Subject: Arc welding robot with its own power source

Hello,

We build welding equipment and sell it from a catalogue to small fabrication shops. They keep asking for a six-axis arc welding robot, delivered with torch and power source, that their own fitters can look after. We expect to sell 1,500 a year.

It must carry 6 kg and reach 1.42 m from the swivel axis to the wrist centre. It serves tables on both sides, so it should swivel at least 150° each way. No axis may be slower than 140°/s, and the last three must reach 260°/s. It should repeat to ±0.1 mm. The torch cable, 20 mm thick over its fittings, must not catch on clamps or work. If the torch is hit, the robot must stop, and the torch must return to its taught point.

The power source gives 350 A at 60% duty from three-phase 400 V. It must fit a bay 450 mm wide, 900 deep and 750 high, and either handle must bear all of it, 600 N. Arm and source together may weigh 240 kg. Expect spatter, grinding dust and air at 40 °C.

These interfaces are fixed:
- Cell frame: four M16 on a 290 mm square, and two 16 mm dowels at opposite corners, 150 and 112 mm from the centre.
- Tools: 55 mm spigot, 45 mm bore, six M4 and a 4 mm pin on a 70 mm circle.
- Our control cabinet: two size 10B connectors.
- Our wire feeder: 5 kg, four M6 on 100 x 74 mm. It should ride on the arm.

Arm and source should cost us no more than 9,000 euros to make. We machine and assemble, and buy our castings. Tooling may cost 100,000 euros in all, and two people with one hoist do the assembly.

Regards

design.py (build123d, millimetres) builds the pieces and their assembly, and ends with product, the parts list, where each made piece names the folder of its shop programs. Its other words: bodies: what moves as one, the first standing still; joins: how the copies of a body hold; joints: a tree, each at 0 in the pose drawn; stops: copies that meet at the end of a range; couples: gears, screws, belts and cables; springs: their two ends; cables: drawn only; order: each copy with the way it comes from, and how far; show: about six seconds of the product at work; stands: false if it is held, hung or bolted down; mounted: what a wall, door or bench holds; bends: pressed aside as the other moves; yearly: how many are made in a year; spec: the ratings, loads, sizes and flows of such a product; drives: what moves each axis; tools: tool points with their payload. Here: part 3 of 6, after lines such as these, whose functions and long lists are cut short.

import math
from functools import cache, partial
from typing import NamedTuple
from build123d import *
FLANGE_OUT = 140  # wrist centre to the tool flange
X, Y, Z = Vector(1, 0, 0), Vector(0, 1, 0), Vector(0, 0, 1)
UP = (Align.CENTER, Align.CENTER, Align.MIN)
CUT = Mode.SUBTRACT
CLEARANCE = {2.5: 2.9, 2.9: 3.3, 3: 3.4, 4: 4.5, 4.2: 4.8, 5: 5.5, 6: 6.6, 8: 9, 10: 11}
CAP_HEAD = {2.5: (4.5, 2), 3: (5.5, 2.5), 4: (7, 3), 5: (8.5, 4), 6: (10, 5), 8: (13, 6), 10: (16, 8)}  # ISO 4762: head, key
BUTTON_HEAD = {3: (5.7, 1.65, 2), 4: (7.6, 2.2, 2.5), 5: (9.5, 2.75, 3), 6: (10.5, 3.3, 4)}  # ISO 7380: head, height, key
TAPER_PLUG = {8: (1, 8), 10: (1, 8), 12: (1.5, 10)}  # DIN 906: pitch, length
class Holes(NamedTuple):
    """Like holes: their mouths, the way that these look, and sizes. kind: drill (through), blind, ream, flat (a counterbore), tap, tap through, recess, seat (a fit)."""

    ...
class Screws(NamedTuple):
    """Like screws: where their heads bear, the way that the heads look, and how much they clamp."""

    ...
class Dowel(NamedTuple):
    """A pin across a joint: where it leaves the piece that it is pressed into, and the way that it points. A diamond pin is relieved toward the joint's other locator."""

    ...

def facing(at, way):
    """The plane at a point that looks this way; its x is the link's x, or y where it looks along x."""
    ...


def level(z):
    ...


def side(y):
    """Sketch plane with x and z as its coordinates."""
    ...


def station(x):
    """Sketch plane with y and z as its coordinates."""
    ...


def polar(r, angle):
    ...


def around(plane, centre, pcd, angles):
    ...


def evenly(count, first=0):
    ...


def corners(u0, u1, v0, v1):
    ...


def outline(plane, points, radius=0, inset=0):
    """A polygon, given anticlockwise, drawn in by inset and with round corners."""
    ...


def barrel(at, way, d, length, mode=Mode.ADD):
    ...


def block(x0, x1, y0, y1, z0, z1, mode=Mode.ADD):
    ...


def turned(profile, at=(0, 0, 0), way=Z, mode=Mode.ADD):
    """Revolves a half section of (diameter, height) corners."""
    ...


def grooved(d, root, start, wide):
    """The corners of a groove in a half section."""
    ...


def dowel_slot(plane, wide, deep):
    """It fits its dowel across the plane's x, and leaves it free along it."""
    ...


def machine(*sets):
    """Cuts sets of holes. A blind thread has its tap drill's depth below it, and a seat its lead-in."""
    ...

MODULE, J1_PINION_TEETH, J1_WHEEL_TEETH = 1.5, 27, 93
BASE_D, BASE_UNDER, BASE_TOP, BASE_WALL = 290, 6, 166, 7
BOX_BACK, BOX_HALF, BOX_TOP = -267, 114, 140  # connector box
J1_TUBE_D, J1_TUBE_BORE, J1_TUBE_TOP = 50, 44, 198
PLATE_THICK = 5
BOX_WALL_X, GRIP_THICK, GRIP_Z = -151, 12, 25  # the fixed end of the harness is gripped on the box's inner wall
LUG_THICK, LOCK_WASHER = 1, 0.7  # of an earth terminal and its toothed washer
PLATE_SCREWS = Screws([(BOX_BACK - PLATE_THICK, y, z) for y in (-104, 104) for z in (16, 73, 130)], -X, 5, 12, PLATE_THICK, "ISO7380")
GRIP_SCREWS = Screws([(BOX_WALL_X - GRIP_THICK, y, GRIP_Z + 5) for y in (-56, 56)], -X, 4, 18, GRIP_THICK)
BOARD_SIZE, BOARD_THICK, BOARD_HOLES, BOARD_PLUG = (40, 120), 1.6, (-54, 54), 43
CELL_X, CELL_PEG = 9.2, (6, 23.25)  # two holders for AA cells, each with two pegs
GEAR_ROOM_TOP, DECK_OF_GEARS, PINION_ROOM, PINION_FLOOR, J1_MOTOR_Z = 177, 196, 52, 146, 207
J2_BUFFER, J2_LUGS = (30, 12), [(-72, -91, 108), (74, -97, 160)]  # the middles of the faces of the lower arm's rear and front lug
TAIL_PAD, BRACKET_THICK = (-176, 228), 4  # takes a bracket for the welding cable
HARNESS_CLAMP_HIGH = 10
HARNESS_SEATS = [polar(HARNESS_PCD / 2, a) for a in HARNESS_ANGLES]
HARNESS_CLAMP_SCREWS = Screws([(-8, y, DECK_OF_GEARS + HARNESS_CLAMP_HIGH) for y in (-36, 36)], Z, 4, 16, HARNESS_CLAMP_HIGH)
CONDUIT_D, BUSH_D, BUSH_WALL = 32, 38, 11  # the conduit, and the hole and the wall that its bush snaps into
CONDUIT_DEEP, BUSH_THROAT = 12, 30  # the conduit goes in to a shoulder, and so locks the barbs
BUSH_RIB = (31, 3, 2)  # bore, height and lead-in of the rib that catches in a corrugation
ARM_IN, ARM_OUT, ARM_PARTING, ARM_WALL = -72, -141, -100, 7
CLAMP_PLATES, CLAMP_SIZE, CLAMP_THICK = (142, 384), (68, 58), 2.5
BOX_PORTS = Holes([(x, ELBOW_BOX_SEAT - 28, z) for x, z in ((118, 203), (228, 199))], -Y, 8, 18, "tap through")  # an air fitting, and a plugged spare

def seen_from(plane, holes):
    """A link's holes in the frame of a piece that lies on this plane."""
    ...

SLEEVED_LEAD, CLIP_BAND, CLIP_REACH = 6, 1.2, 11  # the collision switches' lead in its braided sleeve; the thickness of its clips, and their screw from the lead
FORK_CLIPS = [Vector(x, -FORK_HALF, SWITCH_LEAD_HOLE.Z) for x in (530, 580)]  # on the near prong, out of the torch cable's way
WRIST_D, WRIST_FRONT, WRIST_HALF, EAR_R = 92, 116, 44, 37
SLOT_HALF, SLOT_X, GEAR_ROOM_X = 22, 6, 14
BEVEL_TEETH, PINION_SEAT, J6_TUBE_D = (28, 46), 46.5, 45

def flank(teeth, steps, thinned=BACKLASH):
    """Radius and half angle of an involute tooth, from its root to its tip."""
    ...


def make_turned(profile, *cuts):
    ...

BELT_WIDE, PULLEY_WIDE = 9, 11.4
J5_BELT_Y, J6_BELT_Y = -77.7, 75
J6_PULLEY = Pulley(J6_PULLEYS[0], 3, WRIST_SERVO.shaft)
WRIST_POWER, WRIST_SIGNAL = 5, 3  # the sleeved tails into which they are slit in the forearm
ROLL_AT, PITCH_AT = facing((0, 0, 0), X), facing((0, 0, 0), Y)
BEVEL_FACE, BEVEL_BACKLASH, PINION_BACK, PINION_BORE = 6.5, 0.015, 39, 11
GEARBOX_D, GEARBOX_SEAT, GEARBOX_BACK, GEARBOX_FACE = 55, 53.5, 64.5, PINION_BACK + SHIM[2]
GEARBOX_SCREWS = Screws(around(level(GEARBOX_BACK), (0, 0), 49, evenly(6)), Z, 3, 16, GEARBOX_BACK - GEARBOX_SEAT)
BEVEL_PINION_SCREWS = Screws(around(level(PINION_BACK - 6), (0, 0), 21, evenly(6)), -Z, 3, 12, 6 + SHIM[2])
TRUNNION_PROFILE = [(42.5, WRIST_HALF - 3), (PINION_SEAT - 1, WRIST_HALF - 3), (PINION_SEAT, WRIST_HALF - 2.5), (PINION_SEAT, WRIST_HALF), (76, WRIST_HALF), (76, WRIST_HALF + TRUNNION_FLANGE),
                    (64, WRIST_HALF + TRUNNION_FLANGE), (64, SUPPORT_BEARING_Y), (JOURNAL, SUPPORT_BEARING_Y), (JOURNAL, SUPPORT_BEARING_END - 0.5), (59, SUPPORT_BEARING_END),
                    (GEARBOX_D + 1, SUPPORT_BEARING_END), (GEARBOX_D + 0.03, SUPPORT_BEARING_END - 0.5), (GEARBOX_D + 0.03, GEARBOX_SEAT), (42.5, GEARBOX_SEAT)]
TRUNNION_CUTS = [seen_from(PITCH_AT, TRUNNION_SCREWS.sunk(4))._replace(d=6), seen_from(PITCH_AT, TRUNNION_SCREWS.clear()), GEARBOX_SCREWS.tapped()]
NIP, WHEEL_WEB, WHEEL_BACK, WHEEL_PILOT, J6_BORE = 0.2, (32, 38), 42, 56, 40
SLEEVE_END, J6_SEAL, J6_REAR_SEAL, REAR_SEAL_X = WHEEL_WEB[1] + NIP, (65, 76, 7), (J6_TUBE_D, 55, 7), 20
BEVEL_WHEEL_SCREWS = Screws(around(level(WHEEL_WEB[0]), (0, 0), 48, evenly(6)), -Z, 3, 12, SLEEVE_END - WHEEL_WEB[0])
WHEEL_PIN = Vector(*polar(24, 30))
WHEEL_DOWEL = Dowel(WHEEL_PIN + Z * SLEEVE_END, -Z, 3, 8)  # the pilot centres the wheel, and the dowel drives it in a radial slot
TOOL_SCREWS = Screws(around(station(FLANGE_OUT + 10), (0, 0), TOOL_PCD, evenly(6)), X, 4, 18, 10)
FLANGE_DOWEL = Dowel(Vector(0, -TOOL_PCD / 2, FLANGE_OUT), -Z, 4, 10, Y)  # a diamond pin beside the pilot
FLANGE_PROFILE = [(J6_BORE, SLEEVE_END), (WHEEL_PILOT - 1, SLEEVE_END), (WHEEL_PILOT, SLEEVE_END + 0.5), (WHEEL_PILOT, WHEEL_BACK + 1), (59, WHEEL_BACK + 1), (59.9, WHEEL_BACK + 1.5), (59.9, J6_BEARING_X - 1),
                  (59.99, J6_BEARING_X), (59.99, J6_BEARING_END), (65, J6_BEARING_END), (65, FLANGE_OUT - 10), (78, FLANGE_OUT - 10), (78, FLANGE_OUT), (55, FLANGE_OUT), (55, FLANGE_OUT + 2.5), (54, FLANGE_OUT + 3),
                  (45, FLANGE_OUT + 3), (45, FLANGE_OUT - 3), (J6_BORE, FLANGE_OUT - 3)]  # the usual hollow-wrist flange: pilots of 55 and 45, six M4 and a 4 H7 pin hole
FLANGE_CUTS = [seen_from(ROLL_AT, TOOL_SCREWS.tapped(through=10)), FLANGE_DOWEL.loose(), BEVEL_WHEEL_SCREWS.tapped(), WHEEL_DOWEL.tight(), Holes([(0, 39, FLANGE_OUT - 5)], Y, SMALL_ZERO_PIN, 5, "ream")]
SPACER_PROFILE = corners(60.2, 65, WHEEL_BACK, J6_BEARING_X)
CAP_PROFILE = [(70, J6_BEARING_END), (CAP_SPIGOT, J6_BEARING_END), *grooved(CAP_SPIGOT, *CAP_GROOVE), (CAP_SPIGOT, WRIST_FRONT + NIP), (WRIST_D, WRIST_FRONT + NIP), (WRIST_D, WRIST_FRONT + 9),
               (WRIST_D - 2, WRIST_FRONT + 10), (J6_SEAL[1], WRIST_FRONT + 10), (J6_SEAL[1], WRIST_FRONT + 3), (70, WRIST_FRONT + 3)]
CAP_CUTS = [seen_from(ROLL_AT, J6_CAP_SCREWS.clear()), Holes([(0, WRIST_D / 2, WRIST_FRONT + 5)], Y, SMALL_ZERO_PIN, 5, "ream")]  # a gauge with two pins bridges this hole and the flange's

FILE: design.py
J6_TUBE_PROFILE = [(J6_BORE, SLOT_X + 1), (J6_TUBE_D - 1, SLOT_X + 1), (J6_TUBE_D + 0.07, SLOT_X + 1.5), (J6_TUBE_D + 0.07, GEAR_ROOM_X), (J6_TUBE_D, GEAR_ROOM_X + 0.5), (J6_TUBE_D, REAR_SEAL_X + 7.5),
                   (J6_TUBE_D - 1.5, REAR_SEAL_X + 8.5), (J6_BORE, REAR_SEAL_X + 8.5)]  # the rear seal runs on it, and shuts the gears' room off from the torch cable


def make_gearbox_case():
    profile = [(36.6, WRIST_HALF - 2), (42, WRIST_HALF - 2), (42, GEARBOX_SEAT), (GEARBOX_D, GEARBOX_SEAT), (GEARBOX_D, GEARBOX_BACK), (J6_PULLEY.bore + 0.6, GEARBOX_BACK), (J6_PULLEY.bore + 0.6, 60), (36.6, 60)]
    return make_turned(profile, GEARBOX_SCREWS.clear())


def make_gearbox_input():
    end = J6_BELT_Y + PULLEY_WIDE / 2
    with BuildPart() as shaft:
        turned([(0, 52.3), (30, 52.3), (30, 59.7), (J6_PULLEY.bore, 59.7), (J6_PULLEY.bore, end - 0.5), (J6_PULLEY.bore - 1, end), (0, end)])
        block(J6_PULLEY.bore / 2 - 0.5, J6_PULLEY.bore, -5, 5, end - PULLEY_WIDE, end, CUT)  # flat for a set screw
    return shaft.part


def make_gearbox_output():
    return make_turned([(0, PINION_BACK - 4), (PINION_BORE - 1, PINION_BACK - 4), (PINION_BORE, PINION_BACK - 3.5), (PINION_BORE, GEARBOX_FACE), (36, GEARBOX_FACE), (36, 52), (0, 52)], BEVEL_PINION_SCREWS.tapped())


def make_bevel_gear(teeth, mate, back):
    """Straight bevel gear with its apex at the origin; back: the rest of its half section, from the heel round to the toe."""
    cone, heel = math.atan2(teeth, mate), MODULE * math.hypot(teeth, mate) / 2
    toe, points = 1 - BEVEL_FACE / heel, flank(teeth / math.cos(cone), 4, BEVEL_BACKLASH)
    apex = heel / math.cos(cone)  # of the back cone
    at = lambda r, a: Vector(r * math.cos(cone) * math.cos(a / math.cos(cone)), r * math.cos(cone) * math.sin(a / math.cos(cone)), apex - r * math.sin(cone))
    section = Plane(at(points[0][0], 0), z_dir=(math.sin(cone), 0, math.cos(cone)))
    points = [(points[0][0] - 0.3, points[0][1]), *points[1:]]
    rim = [at(r, -a) for r, a in points] + [at(r, a) for r, a in points[::-1]]
    rim = [p * (section.origin.dot(section.z_dir) / p.dot(section.z_dir)) for p in rim]
    tooth = Solid.make_loft([Wire.make_polygon([p * (toe + 0.002) for p in rim]), Wire.make_polygon([p * 0.998 for p in rim])], ruled=True)
    root = section.origin
    with BuildPart() as gear:
        turned([(2 * root.X * toe, root.Z * toe), (2 * root.X, root.Z), *back, (back[-1][0], root.Z * toe)])
        with PolarLocations(0, teeth):
            add(tooth)
    return gear.part


def make_bevel_pinion():
    with BuildPart() as pinion:
        add(make_bevel_gear(*BEVEL_TEETH, [(36, PINION_BACK), (PINION_BORE + 0.02, PINION_BACK)]))
        machine(BEVEL_PINION_SCREWS.clear(), BEVEL_PINION_SCREWS.sunk(4)._replace(d=6))
    return pinion.part


def make_bevel_ring():
    (front, back), seal = WHEEL_WEB, REAR_SEAL_X + J6_REAR_SEAL[2]
    with BuildPart() as ring:
        add(make_bevel_gear(*BEVEL_TEETH[::-1], [(67, 24), (67, WHEEL_BACK), (WHEEL_PILOT + 0.03, WHEEL_BACK), (WHEEL_PILOT + 0.03, back), (J6_BORE, back), (J6_BORE, front), (54, front), (54, seal), (J6_REAR_SEAL[1], seal)]))
        machine(BEVEL_WHEEL_SCREWS.clear())
        dowel_slot(Plane(WHEEL_DOWEL.at, x_dir=WHEEL_PIN, z_dir=WHEEL_DOWEL.way), WHEEL_DOWEL.loose().d, SLEEVE_END - front)
    return ring.part


def make_j6_guard_tube():
    return make_turned(J6_TUBE_PROFILE)


def make_tool_flange():
    return make_turned(FLANGE_PROFILE, *FLANGE_CUTS)


def make_j6_spacer():
    return make_turned(SPACER_PROFILE)


def make_j6_bearing_cap():
    return make_turned(CAP_PROFILE, *CAP_CUTS)


def make_trunnion():
    return make_turned(TRUNNION_PROFILE, *TRUNNION_CUTS)


# ---------------------------------------------------------------- collision sensor
# A spring presses three V-grooves of a hardened plate onto three balls in the housing, which fixes the torch in all six directions. A push from any side lifts one groove
# or more off its ball, and opens the switch in it
SENSOR_X, HOUSING_X, HOUSING_END, HOLDER_X = 160, 176, 234, 272
SENSOR_STROKE, SENSOR_TILT = 8, 10
SPRING_SEAT, PLATE_BACK, PLATE_FRONT, LIP_BACK, LIP_FRONT = 164, 205, 215, 217, 224
CUP_BACK, PLATE_D, PLATE_FLAT, STEM_D, STEM_BORE = LIP_FRONT + SENSOR_STROKE, 56, 21, 34, 22
SPRING = (38, 4.5, PLATE_BACK - SPRING_SEAT, 53)  # outside, wire, fitted and free length: 444 N, so that the torch gives way at 5.4 Nm over two balls and 10.9 over one
BALL_D, BALL_PCD, BALL_ANGLES, GROOVE_START = 8, 49, evenly(3, 90), 21.5
BALL_SHANK, BALL_Z = (5, 6), LIP_BACK  # each ball is the head of a hardened pin, screwed into the lip with thread locker as far as its shoulder
BALL_SEATS = Holes(around(level(LIP_BACK), (0, 0), BALL_PCD, BALL_ANGLES), -Z, BALL_SHANK[0], LIP_FRONT - LIP_BACK, "tap through")
GROOVE_Z = BALL_Z - BALL_D / math.sqrt(2)
SWITCH_THREADS, SWITCH_LONG = Holes(around(level(PLATE_BACK), (0, 0), BALL_PCD, BALL_ANGLES), -Z, 5, 4.5, "tap", 0.5), 10
SOCKET_ANGLE, SENSOR_PLUG, COUPLING_LONG = 150, (6.5, 26), 50  # M5 connectors at both ends of the switches' outer lead
COUPLING_AT = FORK_CLIPS[0] + Vector(12 - COUPLING_LONG, SLEEVED_LEAD / 2 + CLIP_BAND)
SENSOR_SOCKET = Holes([Vector(*polar(16.5, SOCKET_ANGLE), SENSOR_X - 10)], -Z, 5, 9, "tap", 0.5)
LEAD_SLOT = (5, 4, 6)  # leads the socket's cores out under the spring: length between centres, width, depth
BOOT_OUT, BOOT_IN, BOOT_WEB, BOOT_FOLD, BEAD_SQUEEZE = 66, 56, 0.5, LIP_FRONT + 2, 0.35  # a rolling boot between housing and cup keeps spatter and dust off the balls
HOUSING_GROOVE, CUP_GROOVE = (BOOT_OUT + 2, HOUSING_END - 4, 2), (BOOT_IN - 2, CUP_BACK + 1, 1.6)  # for its beads
SENSOR_SCREWS = Screws(around(level(SENSOR_X + 3.5), (0, 0), 66, evenly(6)), -Z, 3, 25, HOUSING_X - SENSOR_X - 3.5)  # long enough to let the spring down
CUP_SCREWS = Screws(around(level(CUP_BACK + 8), (0, 0), 28, evenly(6)), Z, 3, 12, 6)
HOLDER_PCD = 42
HOLDER_SCREWS = Screws(around(level(HOLDER_X + 24), (0, 0), HOLDER_PCD, evenly(4, 45)), Z, 3, 30, 24)
SENSOR_DOWEL, HOLDER_DOWEL = Dowel(Vector(0, 33, SENSOR_X), Z, 3, 8), Dowel(Vector(22, 0, HOLDER_X), Z, 3, 8)
CONE_SCREW, CONE_WAYS, CONE_Z = (5, 12, 1.25), [Vector(*polar(1, a)) for a in evenly(3, 30)], SENSOR_X - 5  # size, length, tip: from outside, they draw the shut sensor onto the adapter
ADAPTER_D, SPIGOT_D, HOLDER_PILOT = 82, 55, 35
DOVETAIL = [(SPIGOT_D, CONE_Z - 3), (SPIGOT_D - 6, CONE_Z), (SPIGOT_D - 6, CONE_Z + 3), (SPIGOT_D, CONE_Z + 3)]
ADAPTER_PROFILE = [(SPIGOT_D + 1, FLANGE_OUT), (ADAPTER_D, FLANGE_OUT), (ADAPTER_D, SENSOR_X - 1), (ADAPTER_D - 2, SENSOR_X), (SPIGOT_D + 1, SENSOR_X), (SPIGOT_D + 0.03, SENSOR_X - 0.5), (SPIGOT_D + 0.03, FLANGE_OUT + 0.5)]
ADAPTER_CUTS = [seen_from(ROLL_AT, h) for h in (TOOL_SCREWS.clear(), TOOL_SCREWS.sunk(10))]
CONE_THREADS = [Holes([way * ADAPTER_D / 2 + Z * CONE_Z], way, CONE_SCREW[0], (ADAPTER_D - SPIGOT_D) / 2 + 0.2, "tap through") for way in CONE_WAYS]
ADAPTER_JIG_CUTS = [FLANGE_DOWEL.tight(), SENSOR_DOWEL.tight(), *CONE_THREADS]
SENSOR_BASE_PROFILE = [(24, SENSOR_X - 10), (SPIGOT_D - 1, SENSOR_X - 10), (SPIGOT_D, SENSOR_X - 9.5), *DOVETAIL, (SPIGOT_D, SENSOR_X), (73, SENSOR_X), (74, SENSOR_X + 0.5), (74, HOUSING_X), (59.96, HOUSING_X),
                       (59.96, HOUSING_X + 1.5), (59, HOUSING_X + 2), (55, HOUSING_X + 2), (55, SPRING_SEAT), (28, SPRING_SEAT), (28, SPRING_SEAT + 4), (24, SPRING_SEAT + 4)]
SENSOR_BASE_CUTS = [SENSOR_SCREWS.clear(), SENSOR_SCREWS.sunk(3.5)._replace(d=6)]
SENSOR_BASE_JIG_CUTS = [SENSOR_DOWEL.loose(), SENSOR_SOCKET]
HOUSING_PROFILE = [(61, HOUSING_X), (72, HOUSING_X), (72, HOUSING_END - 2), (69, HOUSING_END), (BOOT_OUT, HOUSING_END), *grooved(BOOT_OUT, *HOUSING_GROOVE)[::-1], (BOOT_OUT, LIP_FRONT), (STEM_D + 4, LIP_FRONT),
                   (STEM_D + 4, LIP_BACK), (60, LIP_BACK), (60, HOUSING_X + 0.5)]
HOUSING_CUTS = [SENSOR_SCREWS.tapped(), BALL_SEATS]
SENSOR_PLATE_PROFILE = [(STEM_BORE, PLATE_BACK - 3), (28, PLATE_BACK - 3), (28, PLATE_BACK), (PLATE_D, PLATE_BACK), (PLATE_D, PLATE_FRONT), (STEM_D, PLATE_FRONT), (STEM_D, CUP_BACK + 1.5), (STEM_D - 1, CUP_BACK + 2),
                        (STEM_BORE, CUP_BACK + 2)]
SENSOR_PLATE_CUTS = [SWITCH_THREADS, SWITCH_THREADS._replace(d=2.5, depth=PLATE_FRONT - PLATE_BACK, kind="drill", fine=0), CUP_SCREWS.tapped()]
CUP_PROFILE = [(STEM_D + 0.03, CUP_BACK), (BOOT_IN, CUP_BACK), *grooved(BOOT_IN, *CUP_GROOVE), (BOOT_IN, HOLDER_X - 2), (52, HOLDER_X), (HOLDER_PILOT + 1, HOLDER_X), (HOLDER_PILOT + 0.03, HOLDER_X - 0.5),
               (HOLDER_PILOT + 0.03, CUP_BACK + 8), (STEM_BORE, CUP_BACK + 8), (STEM_BORE, CUP_BACK + 2), (STEM_D + 0.03, CUP_BACK + 2)]
CUP_CUTS = [CUP_SCREWS.clear_from_behind(), HOLDER_SCREWS.tapped(), HOLDER_DOWEL.tight()]


def make_torch_adapter():
    return make_turned(ADAPTER_PROFILE, *ADAPTER_CUTS, *ADAPTER_JIG_CUTS)


def make_sensor_base():
    (long, wide, deep), (x, y, _) = LEAD_SLOT, SENSOR_SOCKET.points[0]
    with BuildPart() as base:
        turned(SENSOR_BASE_PROFILE)
        with BuildSketch(level(SPRING_SEAT)), Locations(Vector(x, y) + Vector(*polar(long / 2, SOCKET_ANGLE))):
            SlotCenterToCenter(long, wide, rotation=SOCKET_ANGLE)
        extrude(amount=-deep, mode=CUT)
        machine(*SENSOR_BASE_CUTS, *SENSOR_BASE_JIG_CUTS)
    return base.part


def make_sensor_housing():
    return make_turned(HOUSING_PROFILE, *HOUSING_CUTS)


def make_sensor_plate():
    deep = PLATE_FRONT - GROOVE_Z
    with BuildPart() as plate:
        turned(SENSOR_PLATE_PROFILE)
        with Locations((0, 0, PLATE_BACK)), PolarLocations(PLATE_FLAT + 5, 3, BALL_ANGLES[0] + 180):  # lets it tilt
            Box(10, PLATE_D, PLATE_FRONT - PLATE_BACK, align=UP, mode=CUT)
        for angle in BALL_ANGLES:
            start = Plane((*polar(GROOVE_START, angle), GROOVE_Z), x_dir=polar(1, angle + 90), z_dir=polar(1, angle))
            extrude(outline(start, [(0, 0), (deep, deep), (-deep, deep)]), 10, mode=CUT)
            revolve(outline(start, [(0, 0), (deep, deep), (0, deep)]), Axis(start.origin, Z), 180, mode=CUT)  # the cutter's end
        machine(*SENSOR_PLATE_CUTS)
    return plate.part


def make_sensor_cup():
    return make_turned(CUP_PROFILE, *CUP_CUTS)


def make_sensor_spring():
    outside, wire, fitted, _ = SPRING
    return make_turned(corners(outside - 2 * wire, outside, 0, fitted))


def make_sensor_switch():
    """It is screwed home against its hexagon and needs no setting; the ball holds its plunger in by 0.3."""
    top = BALL_Z - BALL_D / 2 - PLATE_BACK
    with BuildPart() as switch:
        turned([(0, -SWITCH_LONG), (SWITCH_THREADS.d, -SWITCH_LONG), (SWITCH_THREADS.d, 3.5), (2, 3.5), (2, top - 0.8), (0.6, top), (0, top)])
        extrude(hexagon(5.5, -3), 3, dir=Z)
    return switch.part


def make_ball():
    d, long = BALL_SHANK
    with BuildPart() as ball:
        Sphere(BALL_D / 2)
        split(bisect_by=Plane.XY, keep=Keep.BOTTOM)
        turned([(0, 0), (d, 0), (d, long - 0.5), (d - 1, long), (0, long)])
        extrude(hexagon(d / 2, long), d / 2, dir=-Z, mode=CUT)
    return ball.part


def make_sensor_boot():
    def fold(out, inner, low):
        return [(out, low + 2), (out - 3, low), (inner + 3, low), (inner, low + 2)]

    outer_bead = grooved(BOOT_OUT, HOUSING_GROOVE[0] + 2 * BEAD_SQUEEZE, *HOUSING_GROOVE[1:])
    inner_bead = grooved(BOOT_IN, CUP_GROOVE[0] - 2 * BEAD_SQUEEZE, *CUP_GROOVE[1:])
    out, inner = BOOT_OUT - 2 * BOOT_WEB, BOOT_IN + 2 * BOOT_WEB
    return make_turned([*outer_bead[:3], (out, outer_bead[3][1]), *fold(out, inner, BOOT_FOLD + BOOT_WEB), (inner, inner_bead[3][1]), *inner_bead[2::-1], *fold(BOOT_OUT, BOOT_IN, BOOT_FOLD)[::-1]])


def make_sensor_socket():
    with BuildPart() as socket:
        turned([(0, -5), (SENSOR_SOCKET.d, -5), (SENSOR_SOCKET.d, 7), (0, 7)])
        extrude(hexagon(7, 0), 2, dir=Z)
    return socket.part


def make_sensor_plug():
    d, long = SENSOR_PLUG
    return make_turned([(SENSOR_SOCKET.d, 0), (d, 0), (d, long - 6), (SLEEVED_LEAD, long), (0, long), (0, 4), (SENSOR_SOCKET.d, 4)])


def make_lead_coupling():
    d = SENSOR_PLUG[0]
    return make_turned([(0, 0), (WRIST_SIGNAL + 1, 0), (d, 6), (d, COUPLING_LONG - 6), (SLEEVED_LEAD, COUPLING_LONG), (0, COUPLING_LONG)])


def make_lead_clip():
    middle = SLEEVED_LEAD / 2 + CLIP_BAND
    with BuildPart() as clip:
        barrel((0, -5, middle), Y, 2 * middle, 10)
        block(0, CLIP_REACH + 5, -5, 5, 0, 2 * CLIP_BAND)
        barrel((0, -5, middle), Y, SLEEVED_LEAD, 10, CUT)
        barrel((CLIP_REACH, 0, 0), Z, 4.4, 2 * CLIP_BAND, CUT)
    return clip.part


def make_dowel(d, long):
    return make_turned([(0, 0), (0.8 * d, 0), (d, 0.1 * d), (d, long - 0.1 * d), (0.8 * d, long), (0, long)])


def make_diamond_pin(d, long):
    """The shank is round and pressed in (m6); the head slides (g6) on two lands, which look along y."""
    head = d - 0.01
    with BuildPart() as pin:
        turned([(0, 0), (0.8 * d, 0), (d, 0.1 * d), (d, long / 2), (head, long / 2), (head, long - 0.1 * d), (0.8 * d, long), (0, long)])
        for s in (-1, 1):
            flank = [(0.1 * d, -d / 2), (d, -d / 2), (d, d / 2), (0.1 * d, d / 2), (0.4 * d, 0)]
            extrude(outline(level(long / 2), [(s * x, s * y) for x, y in flank]), long / 2, mode=CUT)
    return pin.part


def make_cone_screw():
    d, long, tip = CONE_SCREW
    with BuildPart() as screw:
        turned([(0, -long), (tip, -long), (d, (d - tip) / 2 - long), (d, 0), (0, 0)])
        extrude(hexagon(d / 2, 0), d / 2, dir=-Z, mode=CUT)
    return screw.part


# ---------------------------------------------------------------- torch
# The torch cable brings current, wire and gas to the brass body, whose thread stands free for a spanner when the holder is unscrewed and drawn forward.
# The neck's plug goes into the body as far as its floor and over a key pin, so that each neck gives the same tool point. It is silver-soldered by flame, so that the half-hard
# copper tube softens only inside the holder. The copper carries the current; a steel tube over its insulation, which fits the holder's nose, carries the load of a crash.
# Jacket and steel tube are slid on while the copper is straight, and the three are bent as one
HOLDER_END, BODY_BACK, BODY_COLLAR, SOCKET_FLOOR, BODY_FRONT, BODY_D, PLUG_D = 356, 246, HOLDER_X - 6, 268, 298, 26, 15
CABLE_THREAD, NECK_THREAD, NOZZLE_THREAD = (14, 1), (12, 1), (14, 1)
NECK_D, NECK_BORE, NECK_START, NECK_STRAIGHT, NECK_RADIUS, NECK_ANGLE, NECK_TAIL = 12, 6.8, 300, 112, 50, 33, 14
PLUG_FRONT, JACKET_D, NECK_THREAD_LONG, LINER, NIPPLE = NECK_START + 10, 13, 10, (2, 4.5), (9, 3)
OUTER_TUBE_D, OUTER_TUBE_START, OUTER_TUBE_SHORT = 16, PLUG_FRONT + 4, 13  # it ends short of the live plug and tip holder
NOSE_BORE = OUTER_TUBE_D + 0.06
KEY_PIN, KEY_PIN_AT, KEY_SLOT_END = (3, 10), Vector(0, 4.7, SOCKET_FLOOR + 1.5), SOCKET_FLOOR + 3.5
KEYWAY_OUT, KEYWAY_CORNER = 15, 0.75  # the live pin ends in a blind keyway, under 2.5 of the holder's wall and behind the body's collar
NOSE_D, NOSE_END = 13, 278  # thinner than the plug, so that its O-ring passes the set screws' holes untouched
PLUG_RING, PLUG_GROOVE, PLUG_FLAT, NECK_SCREW_Z = (10, 1.5), (10.6, 273, 2), (6.6, NOSE_END, 294.5), (281, 291)  # groove: root, start, width; flat: from the axis, start, end
HOLDER_PROFILE = [(BODY_D + 0.1, BODY_COLLAR), (HOLDER_PILOT - 1, BODY_COLLAR), (HOLDER_PILOT, BODY_COLLAR + 0.5), (HOLDER_PILOT, HOLDER_X), (50, HOLDER_X), (50, 296), (46, 300), (44, 318), (36, 324), (32, 336), (26, 338),
                  (24, HOLDER_END - 4), (18, HOLDER_END), (NOSE_BORE + 1, HOLDER_END), (NOSE_BORE, HOLDER_END - 0.5), (NOSE_BORE, BODY_FRONT + 0.5), (BODY_D + 0.1, BODY_FRONT + 0.5)]
RELIEF = (8, 35)  # width and depth of the grooves over the screws
HOLDER_CUTS = [HOLDER_SCREWS.clear_from_behind(), HOLDER_DOWEL.loose(), Holes([(0, -25, z) for z in NECK_SCREW_Z], -Y, 8, 25 - BODY_D / 2 + 0.7, "tap through")]  # nylon plugs cover the live set screws
BODY_PROFILE = [(NECK_BORE, BODY_BACK), (CABLE_THREAD[0], BODY_BACK), (CABLE_THREAD[0], BODY_BACK + 12), (12.4, BODY_BACK + 12), (12.4, BODY_BACK + 14), (30, BODY_BACK + 14), (30, BODY_COLLAR), (BODY_D, BODY_COLLAR),
                (BODY_D, BODY_FRONT - 0.5), (BODY_D - 1, BODY_FRONT), (PLUG_D + 1, BODY_FRONT), (PLUG_D + 0.03, BODY_FRONT - 1.5), (PLUG_D + 0.03, NOSE_END - 0.2), (NOSE_D + 0.06, NOSE_END - 2.2),
                (NOSE_D + 0.06, SOCKET_FLOOR), (NIPPLE[0] + 0.2, SOCKET_FLOOR), (NIPPLE[0] + 0.2, SOCKET_FLOOR - NIPPLE[1]), (NECK_BORE, SOCKET_FLOOR - NIPPLE[1])]
BODY_CUTS = [Holes([(0, -BODY_D / 2, z) for z in NECK_SCREW_Z], -Y, 6, 6.2, "tap through"), Holes([(0, BODY_D / 2, KEY_PIN_AT.Z)], Y, KEY_PIN[0] - 0.03, 7.5, "ream")]
PLUG_PROFILE = [(NECK_BORE, SOCKET_FLOOR), (NOSE_D - 1, SOCKET_FLOOR), (NOSE_D, SOCKET_FLOOR + 0.5), (NOSE_D, PLUG_GROOVE[1]), PLUG_GROOVE[:2], (PLUG_GROOVE[0], sum(PLUG_GROOVE[1:])), (NOSE_D, sum(PLUG_GROOVE[1:])),
                (NOSE_D, NOSE_END), (PLUG_D, NOSE_END), (PLUG_D, PLUG_FRONT), (NECK_D + 0.1, PLUG_FRONT), (NECK_D + 0.1, NECK_START), (NECK_BORE, NECK_START)]
NECK_BEND = Vector(0, -NECK_RADIUS, NECK_START + NECK_STRAIGHT)
NECK_WAY = Vector(0, -polar(1, NECK_ANGLE)[1], polar(1, NECK_ANGLE)[0])
NECK_END = NECK_BEND + Vector(0, *polar(NECK_RADIUS, NECK_ANGLE)) + NECK_WAY * NECK_TAIL
TIP_BACK = 49  # the liner runs up to it, and the gas flows round the liner to the ports
TIP_HOLDER_PROFILE = [(NECK_THREAD[0], -NECK_THREAD_LONG), (14.6, -NECK_THREAD_LONG), (14.6, 2), (10.6, 2), (10.6, 4), (NECK_THREAD[0], 4), (NECK_THREAD[0], 9), (10, 9), (10, 56), (6, 56), (6, 47), (5, 47), (5, 33.3), (6, 33),
                      (6, 0), (12.2, 0), (12.2, -2), (NECK_THREAD[0], -2)]
GAS_PORTS = [Holes([way * 5 + Z * z], way, 2, 2.5) for way, z in ((X, 24), (-X, 24), (Y, 30), (-Y, 30))]
CONTACT_TIP_PROFILE = [(3, TIP_BACK), (6, TIP_BACK), (6, 54.7), (4.7, 54.7), (4.7, 56), (8, 56), (8, 70), (5, 77), (1.3, 77), (1.3, TIP_BACK + 2.5)]
INSULATOR_PROFILE = [(14.8, -12), (17, -12), (17, 9), (16, 10), (12.6, 10), (12.6, 12), (NOZZLE_THREAD[0], 12), (NOZZLE_THREAD[0], 20), (10.1, 20), (10.1, 9.5), (NECK_THREAD[0], 9.5), (NECK_THREAD[0], 2), (14.8, 2)]
NOZZLE_PROFILE = [(NOZZLE_THREAD[0], 10), (16, 10), (16, 22), (15, 26), (15, 66), (12.5, 80), (10.5, 80), (13, 66), (13, 22), (NOZZLE_THREAD[0], 22)]


def make_torch_holder():
    with BuildPart() as holder:
        turned(HOLDER_PROFILE)
        with BuildSketch(level(HOLDER_SCREWS.points[0].Z)), PolarLocations(HOLDER_PCD / 2 + 4, 4, 45):
            SlotCenterToCenter(8, RELIEF[0])
        extrude(amount=RELIEF[1], mode=CUT)
        machine(*HOLDER_CUTS)
        extrude(outline(level(BODY_COLLAR), corners(-KEY_PIN[0] / 2, KEY_PIN[0] / 2, 0, KEYWAY_OUT), KEYWAY_CORNER), KEY_SLOT_END - BODY_COLLAR, mode=CUT)  # the key pin also clocks the body
    return holder.part


def make_torch_body():
    return make_turned(BODY_PROFILE, *BODY_CUTS)


def make_neck_plug():
    floor = KEY_PIN_AT.Y - 0.3
    with BuildPart() as plug:
        turned(PLUG_PROFILE)
        block(-PLUG_D, PLUG_D, -PLUG_D, -PLUG_FLAT[0], *PLUG_FLAT[1:], CUT)
        with BuildSketch(side(floor)), Locations((0, SOCKET_FLOOR)):
            SlotOverall(2 * (KEY_SLOT_END - SOCKET_FLOOR), KEY_PIN[0], rotation=90)
        extrude(amount=-PLUG_D, mode=CUT)
    return plug.part


def along_the_neck(bore, outside, start, beyond):
    """A tube on the neck's centre line, from this height to so far beyond the neck's end."""
    with BuildLine(mode=Mode.PRIVATE) as path:
        straight = Line((0, 0, start), (0, 0, NECK_BEND.Z))
        bend = TangentArc(straight @ 1, NECK_END - NECK_WAY * NECK_TAIL, tangent=Z)
        Line(bend @ 1, NECK_END + NECK_WAY * beyond)
    sweep(Face(Wire.make_circle(outside / 2, level(start)), [Wire.make_circle(bore / 2, level(start))]), path.wire())


def make_torch_neck():
    with BuildPart() as neck:
        along_the_neck(NECK_BORE, NECK_D, NECK_START, 0)
    return neck.part


def make_neck_jacket():
    with BuildPart() as jacket:
        along_the_neck(NECK_D, JACKET_D, PLUG_FRONT, -NECK_THREAD_LONG - 0.2)
    return jacket.part


def make_neck_tube():
    with BuildPart() as tube:
        along_the_neck(JACKET_D, OUTER_TUBE_D, OUTER_TUBE_START, -OUTER_TUBE_SHORT)
    return tube.part


def make_liner():
    with BuildPart() as liner:
        turned([(4, SOCKET_FLOOR - NIPPLE[1]), (NIPPLE[0], SOCKET_FLOOR - NIPPLE[1]), (NIPPLE[0], SOCKET_FLOOR), (LINER[0], SOCKET_FLOOR)])
        block(-NIPPLE[0], NIPPLE[0], -2.4, 2.4, BODY_BACK, BODY_FRONT, Mode.INTERSECT)  # flats let the gas by
        along_the_neck(*LINER, SOCKET_FLOOR, TIP_BACK - 0.1)
    return liner.part


def make_tip_holder():
    return make_turned(TIP_HOLDER_PROFILE, *GAS_PORTS)


def make_contact_tip():
    return make_turned(CONTACT_TIP_PROFILE)


def make_insulator():
    return make_turned(INSULATOR_PROFILE)


def make_gas_nozzle():
    return make_turned(NOZZLE_PROFILE)


# ---------------------------------------------------------------- harness fittings
PLATE_AT = facing((BOX_BACK, 0, (BASE_UNDER + BOX_TOP) / 2), -X)  # its x is the base's y, its y points down
CONNECTORS = [(-68, 4), (6, 4)]  # size 10B housings: 93 x 43, screws on 83 x 32
SIGNAL_SOCKET = (72, 30)
CONNECTOR_SCREWS = Screws([(u + a, v + b, PLATE_THICK + 4) for u, v in CONNECTORS for a in (-16, 16) for b in (-41.5, 41.5)], Z, 4, 8, 4)
PLATE_BRACKET = (66, -34)
PLATE_BRACKET_SCREWS = Screws([(PLATE_BRACKET[0] + u, PLATE_BRACKET[1], PLATE_THICK + BRACKET_THICK) for u in (-16, 16)], Z, 5, 10, BRACKET_THICK, "ISO7380")
PLATE_CUTS = [CONNECTOR_SCREWS.tapped(through=PLATE_THICK), PLATE_BRACKET_SCREWS.tapped(through=PLATE_THICK)]
BRACKET_RADIUS, BRACKET_ANGLE, BRACKET_FOOT, BRACKET_TONGUE = 4, 75, (48, 18), (22, 46)
# Through J1 go robot cables for torsion of 180 degrees a metre each way and moving bends of 7.5 diameters: fine-stranded ETFE cores, PTFE tape, spiral screen, PUR jacket.
# J1, J2 and J3 have 4 x 1.25 + 2 x 0.25 mm2 each and J4 to J6 a trunk of 18 x 0.25, all for 600 V; the signal trunk for J3 to J6 has six pairs of 0.14, and 2 x 0.75 for the encoders' 5 V
TRUNK, POWER, SIGNAL_TRUNK, SIGNAL, SMALL = 7.5, 7.5, 7.5, 5.5, 4
HARNESS_SIZES, GRIP_PITCH = (TRUNK, POWER, POWER, POWER, SIGNAL, SIGNAL, SIGNAL_TRUNK), 11
GRIP_SEATS = [GRIP_PITCH * (k - len(HARNESS_SIZES) // 2) for k in range(len(HARNESS_SIZES))]
CABLE_SQUEEZE = 0.4  # of each cable's jacket in the base's grip and the turret's clamp, which keep the swivel's twist and pull off the plugs
INSERT_DEEP = 18
U_BOLT_HALF, U_BOLT_DEEP = CONDUIT_D / 2 + 3, 27
SADDLE_DEEP = U_BOLT_DEEP + 0.5 - CLAMP_THICK  # the conduit's middle, where a rubber saddle presses it into the U-bolt
CONDUIT_Y, CONDUIT_BEND = ARM_OUT + SADDLE_DEEP, 3  # its bends' radius, in diameters
CONDUIT_EXIT, BAND_ANGLE = (Vector(0, CONDUIT_Y, 462), Vector(-30, -216, 540)), 24  # it leaves the upper recess along this line, and wears a band so far round the bend
TIE_MOUNT = (22, 16, 11)  # between the U-bolt's nuts
TIE_MOUNT_SCREW = Screws([(0, 0, CLAMP_THICK + 3.5)], Z, 4, 6, 3.5, "ISO7380")
TIE_MOUNT_THREAD = TIE_MOUNT_SCREW.tapped(through=CLAMP_THICK)


def connector_plate_outline():
    with BuildSketch() as plate:
        RectangleRounded(2 * BOX_HALF - 2, BOX_TOP - BASE_UNDER, 3)
        with Locations(*CONNECTORS):
            RectangleRounded(35, 66, 2, mode=CUT)
        with Locations(SIGNAL_SOCKET):
            Circle(6.15, mode=CUT)
        with Locations(*[(p.X, p.Y) for p in seen_from(PLATE_AT, PLATE_SCREWS.clear()).points]):
            Circle(CLEARANCE[5] / 2, mode=CUT)
    return plate.face()


def make_connector_plate():
    with BuildPart() as plate:
        extrude(connector_plate_outline(), PLATE_THICK, dir=Z)
        machine(*PLATE_CUTS)
    return plate.part

def make_connector():
    with BuildPart() as housing:
        extrude(outline(level(0), corners(-21.5, 21.5, -46.5, 46.5), 3), 4)
        extrude(outline(level(4), corners(-20, 20, -36, 36), 4), 17)
        extrude(outline(level(21), corners(-22, 22, -37.5, 37.5), 4), 7)  # cap
        extrude(outline(level(0), corners(-17, 17, -32, 32), 2), -INSERT_DEEP)  # insert
        for s in (-1, 1):  # latches
            block(-10, 10, s * 36, s * 45, 12, 26)
            barrel((-23, s * 24, 14), X, 6, 46)
        machine(Holes([(a, b, 4) for a in (-16, 16) for b in (-41.5, 41.5)], Z, CLEARANCE[4], 4))
    return housing.part


def make_signal_socket():
    with BuildPart() as socket:
        turned([(0, -12), (12, -12), (12, 0), (16, 0), (16, 8), (19, 8), (19, 20), (0, 20)])
        extrude(Face(Wire.make_polygon([polar(12.5, a) for a in evenly(6)])), 5, dir=Z)
    return socket.part


def bracket_section():
    """The tongue seen from the side: y along the foot, z off it."""
    (_, deep), t, r = BRACKET_FOOT, BRACKET_THICK, BRACKET_RADIUS
    centre, way = Vector(deep / 2 + 3, r + t), Vector(*polar(1, BRACKET_ANGLE))
    on = lambda radius, part: centre + Vector(*polar(radius, BRACKET_ANGLE * part - 90))
    with BuildSketch() as section:
        with BuildLine():
            Polyline(on(r + t, 0), (0, 0), (0, t), on(r, 0))
            ThreePointArc(on(r, 0), on(r, 0.5), on(r, 1))
            Polyline(on(r, 1), on(r, 1) + way * BRACKET_TONGUE[1], on(r + t, 1) + way * BRACKET_TONGUE[1], on(r + t, 1))
            ThreePointArc(on(r + t, 1), on(r + t, 0.5), on(r + t, 0))
        make_face()
    return section.face(), on(r + t, 1), way


def make_cable_bracket():
    (wide, deep), (section, root, way) = BRACKET_FOOT, bracket_section()
    with BuildPart() as bracket:
        extrude(outline(level(0), corners(-wide / 2, wide / 2, -deep / 2, deep / 2), 3), BRACKET_THICK)
        extrude(station(0) * section, BRACKET_TONGUE[0] / 2, both=True)
        machine(Holes([(u, 0, BRACKET_THICK) for u in (-16, 16)], Z, CLEARANCE[5], BRACKET_THICK))
        eye = root + way * (BRACKET_TONGUE[1] - 10)
        barrel((0, eye.X, eye.Y), (0, -way.Y, way.X), 9, BRACKET_THICK, CUT)  # for the welding cable's tie
    return bracket.part


def clamp_plate_outline():
    with BuildSketch() as plate:
        RectangleRounded(*CLAMP_SIZE, 4)
        with GridLocations(54, 46, 2, 2):
            Circle(CLEARANCE[4] / 2, mode=CUT)
        with GridLocations(2 * U_BOLT_HALF, 0, 2, 1):
            Circle(CLEARANCE[5] / 2, mode=CUT)
    return plate.face()


def make_clamp_plate():
    with BuildPart() as plate:
        extrude(clamp_plate_outline(), CLAMP_THICK, dir=Z)
        machine(TIE_MOUNT_THREAD)
    return plate.part


def make_tie_mount():
    (long, wide, high), floor = TIE_MOUNT, TIE_MOUNT_SCREW.grip
    with BuildPart() as mount:
        extrude(outline(level(0), corners(-long / 2, long / 2, -wide / 2, wide / 2), 2), high)
        block(-5, 5, -wide / 2, wide / 2, floor, high, CUT)  # cradle
        block(-long / 2, long / 2, -4.5, 4.5, floor + 2.5, floor + 5, CUT)  # way for the tie
        Hole(CLEARANCE[TIE_MOUNT_SCREW.size] / 2)
    return mount.part


def make_u_bolt():
    with BuildPart() as bolt:
        with BuildLine(Plane.XZ) as path:
            Line((U_BOLT_HALF, 9), (U_BOLT_HALF, -U_BOLT_DEEP))
            ThreePointArc((U_BOLT_HALF, -U_BOLT_DEEP), (0, -U_BOLT_DEEP - U_BOLT_HALF), (-U_BOLT_HALF, -U_BOLT_DEEP))
            Line((-U_BOLT_HALF, -U_BOLT_DEEP), (-U_BOLT_HALF, 9))
        with BuildSketch(level(9)), Locations((U_BOLT_HALF, 0)):
            Circle(2.5)
        sweep(path=path.wire())
    return bolt.part


def make_saddle():
    with BuildPart() as saddle:
        block(-13, 13, -10, 10, -14, 0)
        barrel((0, -10, -SADDLE_DEEP), Y, CONDUIT_D, 20, CUT)
    return saddle.part


def conduit_band_seat():
    corner, way, r = CONDUIT_EXIT[0], CONDUIT_EXIT[1] - CONDUIT_EXIT[0], CONDUIT_BEND * CONDUIT_D
    inward, (cos, sin) = Vector(way.X, way.Y).normalized(), polar(1, BAND_ANGLE)
    start = corner - Z * r * math.tan(math.radians(way.get_angle(Z)) / 2)
    return Plane(start + inward * r * (1 - cos) + Z * r * sin, x_dir=inward * cos - Z * sin, z_dir=inward * sin + Z * cos)


def make_conduit_band():
    with BuildPart() as band:
        turned(corners(CONDUIT_D, CONDUIT_D + 1.6, -4.5, 4.5))
        barrel((CONDUIT_D / 2 + 4.5, -9, 0), Y, 8.5, 18)  # housing of the worm
    return band.part


def make_conduit_fitting():
    barb, bore, (rib, at, lead_in) = -BUSH_WALL - 0.3, CONDUIT_D + 0.2, BUSH_RIB
    with BuildPart() as bush:
        turned([(BUSH_THROAT, barb - 3), (BUSH_D - 1.4, barb - 3), (BUSH_D + 1.4, barb), (BUSH_D - 0.2, -BUSH_WALL), (BUSH_D - 0.2, 0), (44, 0), (44, 3), (41, 6),
                (bore, 6), (bore, at + lead_in), (rib, at), (bore, at), (bore, -CONDUIT_DEEP), (BUSH_THROAT, -CONDUIT_DEEP)])
        with Locations((0, 0, barb - 3)), PolarLocations(BUSH_D / 2, 8):  # lets the barbs spring
            Box(10, 2, 2 - barb, align=UP, mode=CUT)
    return bush.part


def make_harness_grip():
    with BuildPart() as grip:
        block(BOX_WALL_X - GRIP_THICK, BOX_WALL_X, -60, 60, GRIP_Z - 10, GRIP_Z + 12)
        machine(GRIP_SCREWS.clear(), *[Holes([(BOX_WALL_X, y, GRIP_Z)], X, d - CABLE_SQUEEZE, GRIP_THICK) for y, d in zip(GRIP_SEATS, HARNESS_SIZES)])
    return grip.part


def make_harness_clamp():
    with BuildPart() as clamp:
        Cylinder(31, HARNESS_CLAMP_HIGH, align=UP)
        with Locations(*[(x, y * 0.9) for x, y, _ in HARNESS_CLAMP_SCREWS.points]):
            Box(10, 17, HARNESS_CLAMP_HIGH, align=UP)
        Cylinder(J1_TUBE_D / 2 + 2, 4, align=UP, mode=CUT)
        for seat, d in zip(HARNESS_SEATS, HARNESS_SIZES):
            barrel((*seat, 0), Z, d - CABLE_SQUEEZE, HARNESS_CLAMP_HIGH, CUT)
        machine(seen_from(level(DECK_OF_GEARS), HARNESS_CLAMP_SCREWS.clear()))
    return clamp.part


def make_grommet(hole, bore, wall):
    lip = hole + min(3, hole / 7)
    return make_turned([(bore, -wall - 2), (lip, -wall - 2), (lip, -wall), (hole, -wall), (hole, 0), (hole + 5, 0), (hole + 3, 3), (bore, 3)])


def make_grease_nipple():  # DIN 71412 A M6
    with BuildPart() as nipple:
        turned([(0, -5.5), (6, -5.5), (6, 3), (4.5, 4), (4.5, 6), (6.5, 7.5), (6.5, 8.5), (3.5, 10.5), (0, 10.5)])
        extrude(hexagon(7, 0), 3, dir=Z)
    return nipple.part


def make_taper_plug(d):  # DIN 906: the thread tapers 1:16, and wedges in the port from its middle on
    long = TAPER_PLUG[d][1]
    with BuildPart() as plug:
        turned([(0, -long), (d - 1.2, -long), (d - long / 32, 0.6 - long), (d, -long / 2), (d, -0.6), (d - 1, 0), (0, 0)])
        extrude(hexagon(d / 2, 0), long / 2, dir=-Z, mode=CUT)
    return plug.part


def make_port_plug():
    with BuildPart() as plug:
        turned([(0, -8), (BOX_PORTS.d, -8), (BOX_PORTS.d, 0), (15, 0), (15, 2), (0, 2)])
        extrude(hexagon(12, 2), 6, dir=Z)
    return plug.part


def make_air_fitting():
    with BuildPart() as fitting:
        turned([(0, -8), (BOX_PORTS.d, -8), (BOX_PORTS.d, 0), (11, 0), (11, 20), (8, 22), (0, 22)])
        extrude(hexagon(13, 0), 6, dir=Z)
        turned([(0, 0), (10, 0), (10, 7), (13, 8), (13, 19), (9, 19), (9, 21), (12, 21), (12, 22), (6, 22), (6, 10), (0, 10)], (0, 0, 15), X)
    return fitting.part


def make_eye_bolt():  # DIN 580 M10
    with BuildPart() as bolt:
        turned([(0, -17), (9, -17), (10, -16), (10, 0), (25, 0), (25, 3), (14, 7), (0, 7)])
        with Locations(Location((0, 0, 23.5), (90, 0, 40))):
            Torus(17.5, 5)
    return bolt.part


def make_buffer():
    d, high = J2_BUFFER
    return make_turned([(0, -10), (8, -10), (8, 0), (d, 0), (d, high - 1.5), (d - 3, high), (0, high)])


def make_buffer_sleeve(pin, d, long):
    return make_turned([(pin - 0.6, 0), (d, 0), (d, long - 1), (d - 2, long), (pin - 0.6, long)])


def make_battery_board():
    with BuildPart() as board:
        Box(*BOARD_SIZE, BOARD_THICK, align=UP)
        with Locations(*[(0, y) for y in BOARD_HOLES]):
            Hole(1.6)
        with Locations(*[(x + s * CELL_PEG[0], s * CELL_PEG[1]) for x in (-CELL_X, CELL_X) for s in (-1, 1)]):
            Hole(1.32)
    return board.part


# ---------------------------------------------------------------- fasteners
def hexagon(across, z):
    return Face(Wire.make_polygon([(*polar(across / math.sqrt(3), a), z) for a in evenly(6)]))


def make_screw(head, d, length):
    with BuildPart() as screw:
        tip = [(0, -length), (d - 1, -length), (d, 0.5 - length), (d, 0)]
        if head == "ISO4762":
            (wide, key), high = CAP_HEAD[d], d
            turned([*tip, (wide, 0), (wide, 0.9 * d), (wide - 0.2 * d, d), (0, d)])
        elif head == "ISO7380":
            wide, high, key = BUTTON_HEAD[d]
            turned([*tip, (wide, 0), (wide, 0.2 * high), (0.8 * wide, 0.7 * high), (0.5 * wide, high), (0, high)])
        elif head == "ISO4026":
            high, key = 0, d / 2
            turned([*tip, (0, 0)])
        else:  # pan head, cross recess
            high, key = 0.75 * d, 0.5 * d
            turned([(0, -length), (d, d - length), (d, 0), (1.9 * d, 0), (1.9 * d, 0.45 * d), (1.25 * d, high), (0, high)])
        extrude(hexagon(key, high), min(0.55 * high or d / 2, length / 2), dir=-Z, mode=CUT)
    return screw.part


def make_nut(d, across, high):
    with BuildPart() as nut:
        extrude(hexagon(across, 0), high, dir=Z)
        Hole(d / 2)
    return nut.part


# ---------------------------------------------------------------- welding power source: x along its front, y to its back
SOURCE = Pos(310, -510, 0) * Rot(0, 0, -80)
CASE_HALF, CASE_DEEP, CASE_UNDER, CASE_TOP = 185, 680, 25, 580
SKIN, CHASSIS = 1.2, 2  # sheet of the covers and of the frame
FRAME_HALF, FLOOR_Z, SHELF_Z, FOLD = CASE_HALF - SKIN, CASE_UNDER + CHASSIS, 400, 36
SIDE_TOP, LID_LEG, END_SCREW_Y = 562, 45, (20, CASE_DEEP - 20)
LOUVRE, LOUVRE_COLUMNS, LOUVRE_ROWS = (76, 13, 7), (78, 178), [88 + 22.5 * k for k in range(15)]
SIGNAL_AT, WELD_AT, FAN_Z, FAN_SIZE, FAN_DEEP = (-110, 312), (105, 312), 160, 200, 60
BREAKER_AT, GLAND_AT, ROBOT_AT, EARTH_AT = (100, 490), (-60, 490), (-135, 490), (-140, 600)
GRILLE_COLUMNS, GRILLE_ROWS, GRILLE_OPENING, GRILLE_DEEP = [52 * (k - 2.5) for k in range(6)], [44 + 17 * k for k in range(14)], (49.4, 14), 8
CABLE_WINDOW, CABLE_WINDOWS = (44, 120), [(145, 50), (145, 190), (-140, -125)]  # in the shelf
SOCKET_PIN, TOOTHED_WASHER = (19.5, 3.5), 0.5  # the pin keeps a welding socket from turning: its place and diameter
FEET = [(x, y, CASE_UNDER) for x in (-160, 160) for y in (58, CASE_DEEP - 58)]
PILOT = {2.9: 2.3, 4.2: 3.3}


def sheet_screws(points, way, grip, size=4.2, length=9.5):
    return Screws(points, way, size, length, grip, "TAPPING")


def bonded(points, way, grip):
    """Screws whose toothed washers cut through the paint, so that the panel is earthed."""
    return sheet_screws([Vector(p) + way * TOOTHED_WASHER for p in points], way, grip + TOOTHED_WASHER)


def piloted(screws, depth=CHASSIS):
    return Holes(screws.moved(-screws.grip), screws.way, PILOT[screws.size], depth)


class Unit(NamedTuple):
    """A bought unit of the inverter: where its copies stand, and the four screws from below."""

    places: list
    holes: tuple

    def screws(self):
        return Screws([(x + u, y + v, z - CHASSIS) for x, y, z in self.places for u, v in corners(-self.holes[0], self.holes[0], -self.holes[1], self.holes[1])], -Z, 5, 10, CHASSIS, "ISO7380")

    def threads(self):
        return Holes([(u, v, 0) for u, v in corners(-self.holes[0], self.holes[0], -self.holes[1], self.holes[1])], -Z, 5, 10, "tap")


TRANSFORMER, CHOKE = Unit([(85, 170, FLOOR_Z)], (45, 45)), Unit([(-85, 170, FLOOR_Z)], (40, 40))
HEAT_SINK = Unit([(s * 56, 450, FLOOR_Z) for s in (1, -1)], (40, 110))
CURRENT_SENSOR, SENSOR_EYE = Unit([(-3, 170, FLOOR_Z)], (12, 36)), 45  # round the lead from the transformer to the choke
CAPACITORS, CONTROL = Unit([(40, 470, SHELF_Z)], (60, 60)), Unit([(0, 190, SHELF_Z)], (90, 60))
MAINS_FILTER, PRECHARGE = Unit([(-110, 500, SHELF_Z)], (25, 65)), Unit([(10, 600, SHELF_Z)], (35, 25))
FEEDER_SUPPLY, FEEDER_DRIVER = Unit([(-30, 335, SHELF_Z)], (50, 40)), Unit([(-140, 335, SHELF_Z)], (20, 35))
SINK_SIZE, MODULE_Y, MODULE_Z = (100, 280, 220), (-90, 0, 90), 110
MODULE_THREADS = Holes([(SINK_SIZE[0] / 2, y, MODULE_Z + z) for y in MODULE_Y for z in (-40, 40)], X, 6, 9, "tap through")
MODULE_SCREWS = Screws([(0, v, 8) for v in (-40, 40)], Z, 6, 16, 8)
THERMOSTAT_AT = Vector(HEAT_SINK.places[1]) + Vector(-SINK_SIZE[0] / 2, 0, MODULE_Z + 40)  # between the two diode modules
PANEL_SCREWS = {s: sheet_screws([(s * CASE_HALF, y, z) for y in END_SCREW_Y for z in (80, 285, 490)], X * s, SKIN) for s in (-1, 1)}
SILL_SCREWS = {s: bonded([(s * CASE_HALF, CASE_DEEP / 2, 40)], X * s, SKIN) for s in (-1, 1)}
TOP_SCREWS = {s: bonded([(s * (CASE_HALF + SKIN), CASE_DEEP / 2, 548)], X * s, SKIN) for s in (-1, 1)}
WAIST_SCREWS, SHELF_LEG = {s: bonded([(s * CASE_HALF, CASE_DEEP / 2, 444)], X * s, SKIN) for s in (-1, 1)}, 56  # they go into the shelf's long flanges
END_WAYS = [(0, -Y), (CASE_DEEP, Y)]
FLOOR_SCREWS = [bonded([(x, y, CASE_UNDER) for x in (-120, 0, 120)], -Z, CHASSIS) for y in END_SCREW_Y]
SHELF_SCREWS = [bonded([(x, y, SHELF_Z + 14) for x in (-156, 156)], way, CHASSIS) for y, way in END_WAYS]
FOOT_SCREWS = Screws([(x, y, CASE_UNDER - 12) for x, y, _ in FEET], -Z, 6, 20, 12)
HANDLE_SCREW_X, SHELL = 160, 3
INSIDE_ROUND = SHELL / 2  # where the walls of a moulding meet
HANDLE_SCREWS = [Screws([(s * HANDLE_SCREW_X, y, CASE_TOP + SHELL) for s in (-1, 1)], Z, 6, 12, SHELL + SKIN) for y in END_SCREW_Y]
BEZEL_SCREWS = sheet_screws([(x, -SHELL, z) for x in (-165, 165) for z in (45, 338)], -Y, SHELL, length=13)
FAN_SCREWS = Screws([(x, CASE_DEEP, FAN_Z + z) for x in (-85, 85) for z in (-85, 85)], Y, 5, 10, CHASSIS, "ISO7380")
BREAKER_SCREWS = Screws([(BREAKER_AT[0] + x, CASE_DEEP, BREAKER_AT[1] + z) for x in (-26, 26) for z in (-26, 26)], Y, 4, 10, CHASSIS, "ISO7380")
ROBOT_SCREWS = sheet_screws([(ROBOT_AT[0] + u, CASE_DEEP + 3, ROBOT_AT[1] + v) for u, v in corners(-16.5, 16.5, -16.5, 16.5)], Y, 3, 2.9)
CLINCH_HOLE, SOCKET_THREAD, GLAND_THREAD = 8.7, 30, 25
SOCKET_PIN_HOLE = ((WELD_AT[0] + SOCKET_PIN[0], WELD_AT[1]), SOCKET_PIN[1] + 0.5)


def earth_screw(at, way):
    return Screws([Vector(at) + way * (LUG_THICK + LOCK_WASHER)], way, 6, 10, LUG_THICK + LOCK_WASHER)


# The mains' earth has a stud of its own on the bare shelf. From a second one, leads of 6 mm2 bond rear panel, fan and floor tray, and both heat sinks and the transformer
EARTH_SCREW, SHELF_BOND = earth_screw((*EARTH_AT, SHELF_Z), Z), earth_screw((-160, 630, SHELF_Z - CHASSIS), -Z)
REAR_BOND, FLOOR_BOND = earth_screw((-160, CASE_DEEP - CHASSIS, 300), -Y), earth_screw((-130, 630, FLOOR_Z), Z)
FAN_AT = facing((0, CASE_DEEP - CHASSIS, FAN_Z), -Y)
FAN_BOND = earth_screw(FAN_AT.origin + Vector(-FAN_SIZE / 2, -FAN_DEEP / 2, 70), -X)
SINK_BONDS = [earth_screw(Vector(p) + Vector(s * (SINK_SIZE[0] / 2 - 7), 0, SINK_SIZE[2]), Z) for p, s in zip(HEAT_SINK.places, (1, -1))]
TRANSFORMER_HIGH = 150
TRANSFORMER_BOND = earth_screw(Vector(TRANSFORMER.places[0]) + Vector(-40, 0, TRANSFORMER_HIGH), Z)
BONDS = {"floor": (FLOOR_BOND, -Y), "fan": (FAN_BOND, -Y), "rear": (REAR_BOND, X), "shelf": (SHELF_BOND, X), "left sink": (SINK_BONDS[1], X), "right sink": (SINK_BONDS[0], -X),
         "transformer": (TRANSFORMER_BOND, Y)}  # each screw, and the way that its terminal points
FAN_EARTH, SINK_EARTH, TRANSFORMER_EARTH = (seen_from(at, s.tapped()) for at, s in ((FAN_AT, FAN_BOND), (facing(HEAT_SINK.places[0], Z), SINK_BONDS[0]), (facing(TRANSFORMER.places[0], Z), TRANSFORMER_BOND)))


def clinched(screws):
    return Holes(screws.moved(-screws.grip), screws.way, CLINCH_HOLE, CHASSIS)


class Sheet(NamedTuple):
    """A folded panel whose outer face lies on a plane. flanges: direction, leg, half length; windows: middle and sizes; the bends' radius is one thickness."""

    plane: Plane
    half: tuple
    thick: float
    flanges: list
    holes: list
    windows: list = []

    def flat(self):
        """The corners of what stays flat."""
        folded = {angle: 2 * self.thick for angle, _, _ in self.flanges}
        return corners(folded.get(180, 0) - self.half[0], self.half[0] - folded.get(0, 0), folded.get(270, 0) - self.half[1], self.half[1] - folded.get(90, 0))

    def own_holes(self):
        return [seen_from(self.plane, h) for h in self.holes]


def end_panel(end, holes, windows):
    (y, way), high = END_WAYS[end], (CASE_TOP - SKIN - FLOOR_Z) / 2
    plane = facing((0, y, FLOOR_Z + high), -way)
    sides = [piloted(s._replace(points=[p for p in s.points if p[1] == END_SCREW_Y[end]])) for s in PANEL_SCREWS.values()]
    return Sheet(plane, (FRAME_HALF, high), CHASSIS, [(a, FOLD, FRAME_HALF - 8 if a % 180 else high - FOLD - 4) for a in (0, 180, 90, 270)],
                 [*sides, piloted(FLOOR_SCREWS[end]), SHELF_SCREWS[end].clear(), clinched(HANDLE_SCREWS[end]), *[h if isinstance(h, Holes) else Holes([(h[0][0], y, h[0][1])], way, h[1], CHASSIS) for h in holes]],
                 [(*tuple(plane.to_local_coords(Vector(x, y, z)))[:2], w, h) for x, z, w, h in windows])


FLOOR_TRAY = Sheet(level(CASE_UNDER).shift_origin((0, CASE_DEEP / 2, CASE_UNDER)), (FRAME_HALF, CASE_DEEP / 2), CHASSIS, [(a, 28, CASE_DEEP / 2) for a in (0, 180)],
                   [*map(piloted, SILL_SCREWS.values()), *[s.clear() for s in FLOOR_SCREWS], clinched(FOOT_SCREWS), clinched(FLOOR_BOND), *[u.screws().clear() for u in (TRANSFORMER, CHOKE, HEAT_SINK, CURRENT_SENSOR)]])
FRONT_PANEL = end_panel(0, [piloted(BEZEL_SCREWS), (SIGNAL_AT, 40), (WELD_AT, 44)], [*[(x, z, 46, 10) for x in GRILLE_COLUMNS for z in GRILLE_ROWS], (0, 474, 276, 136)])
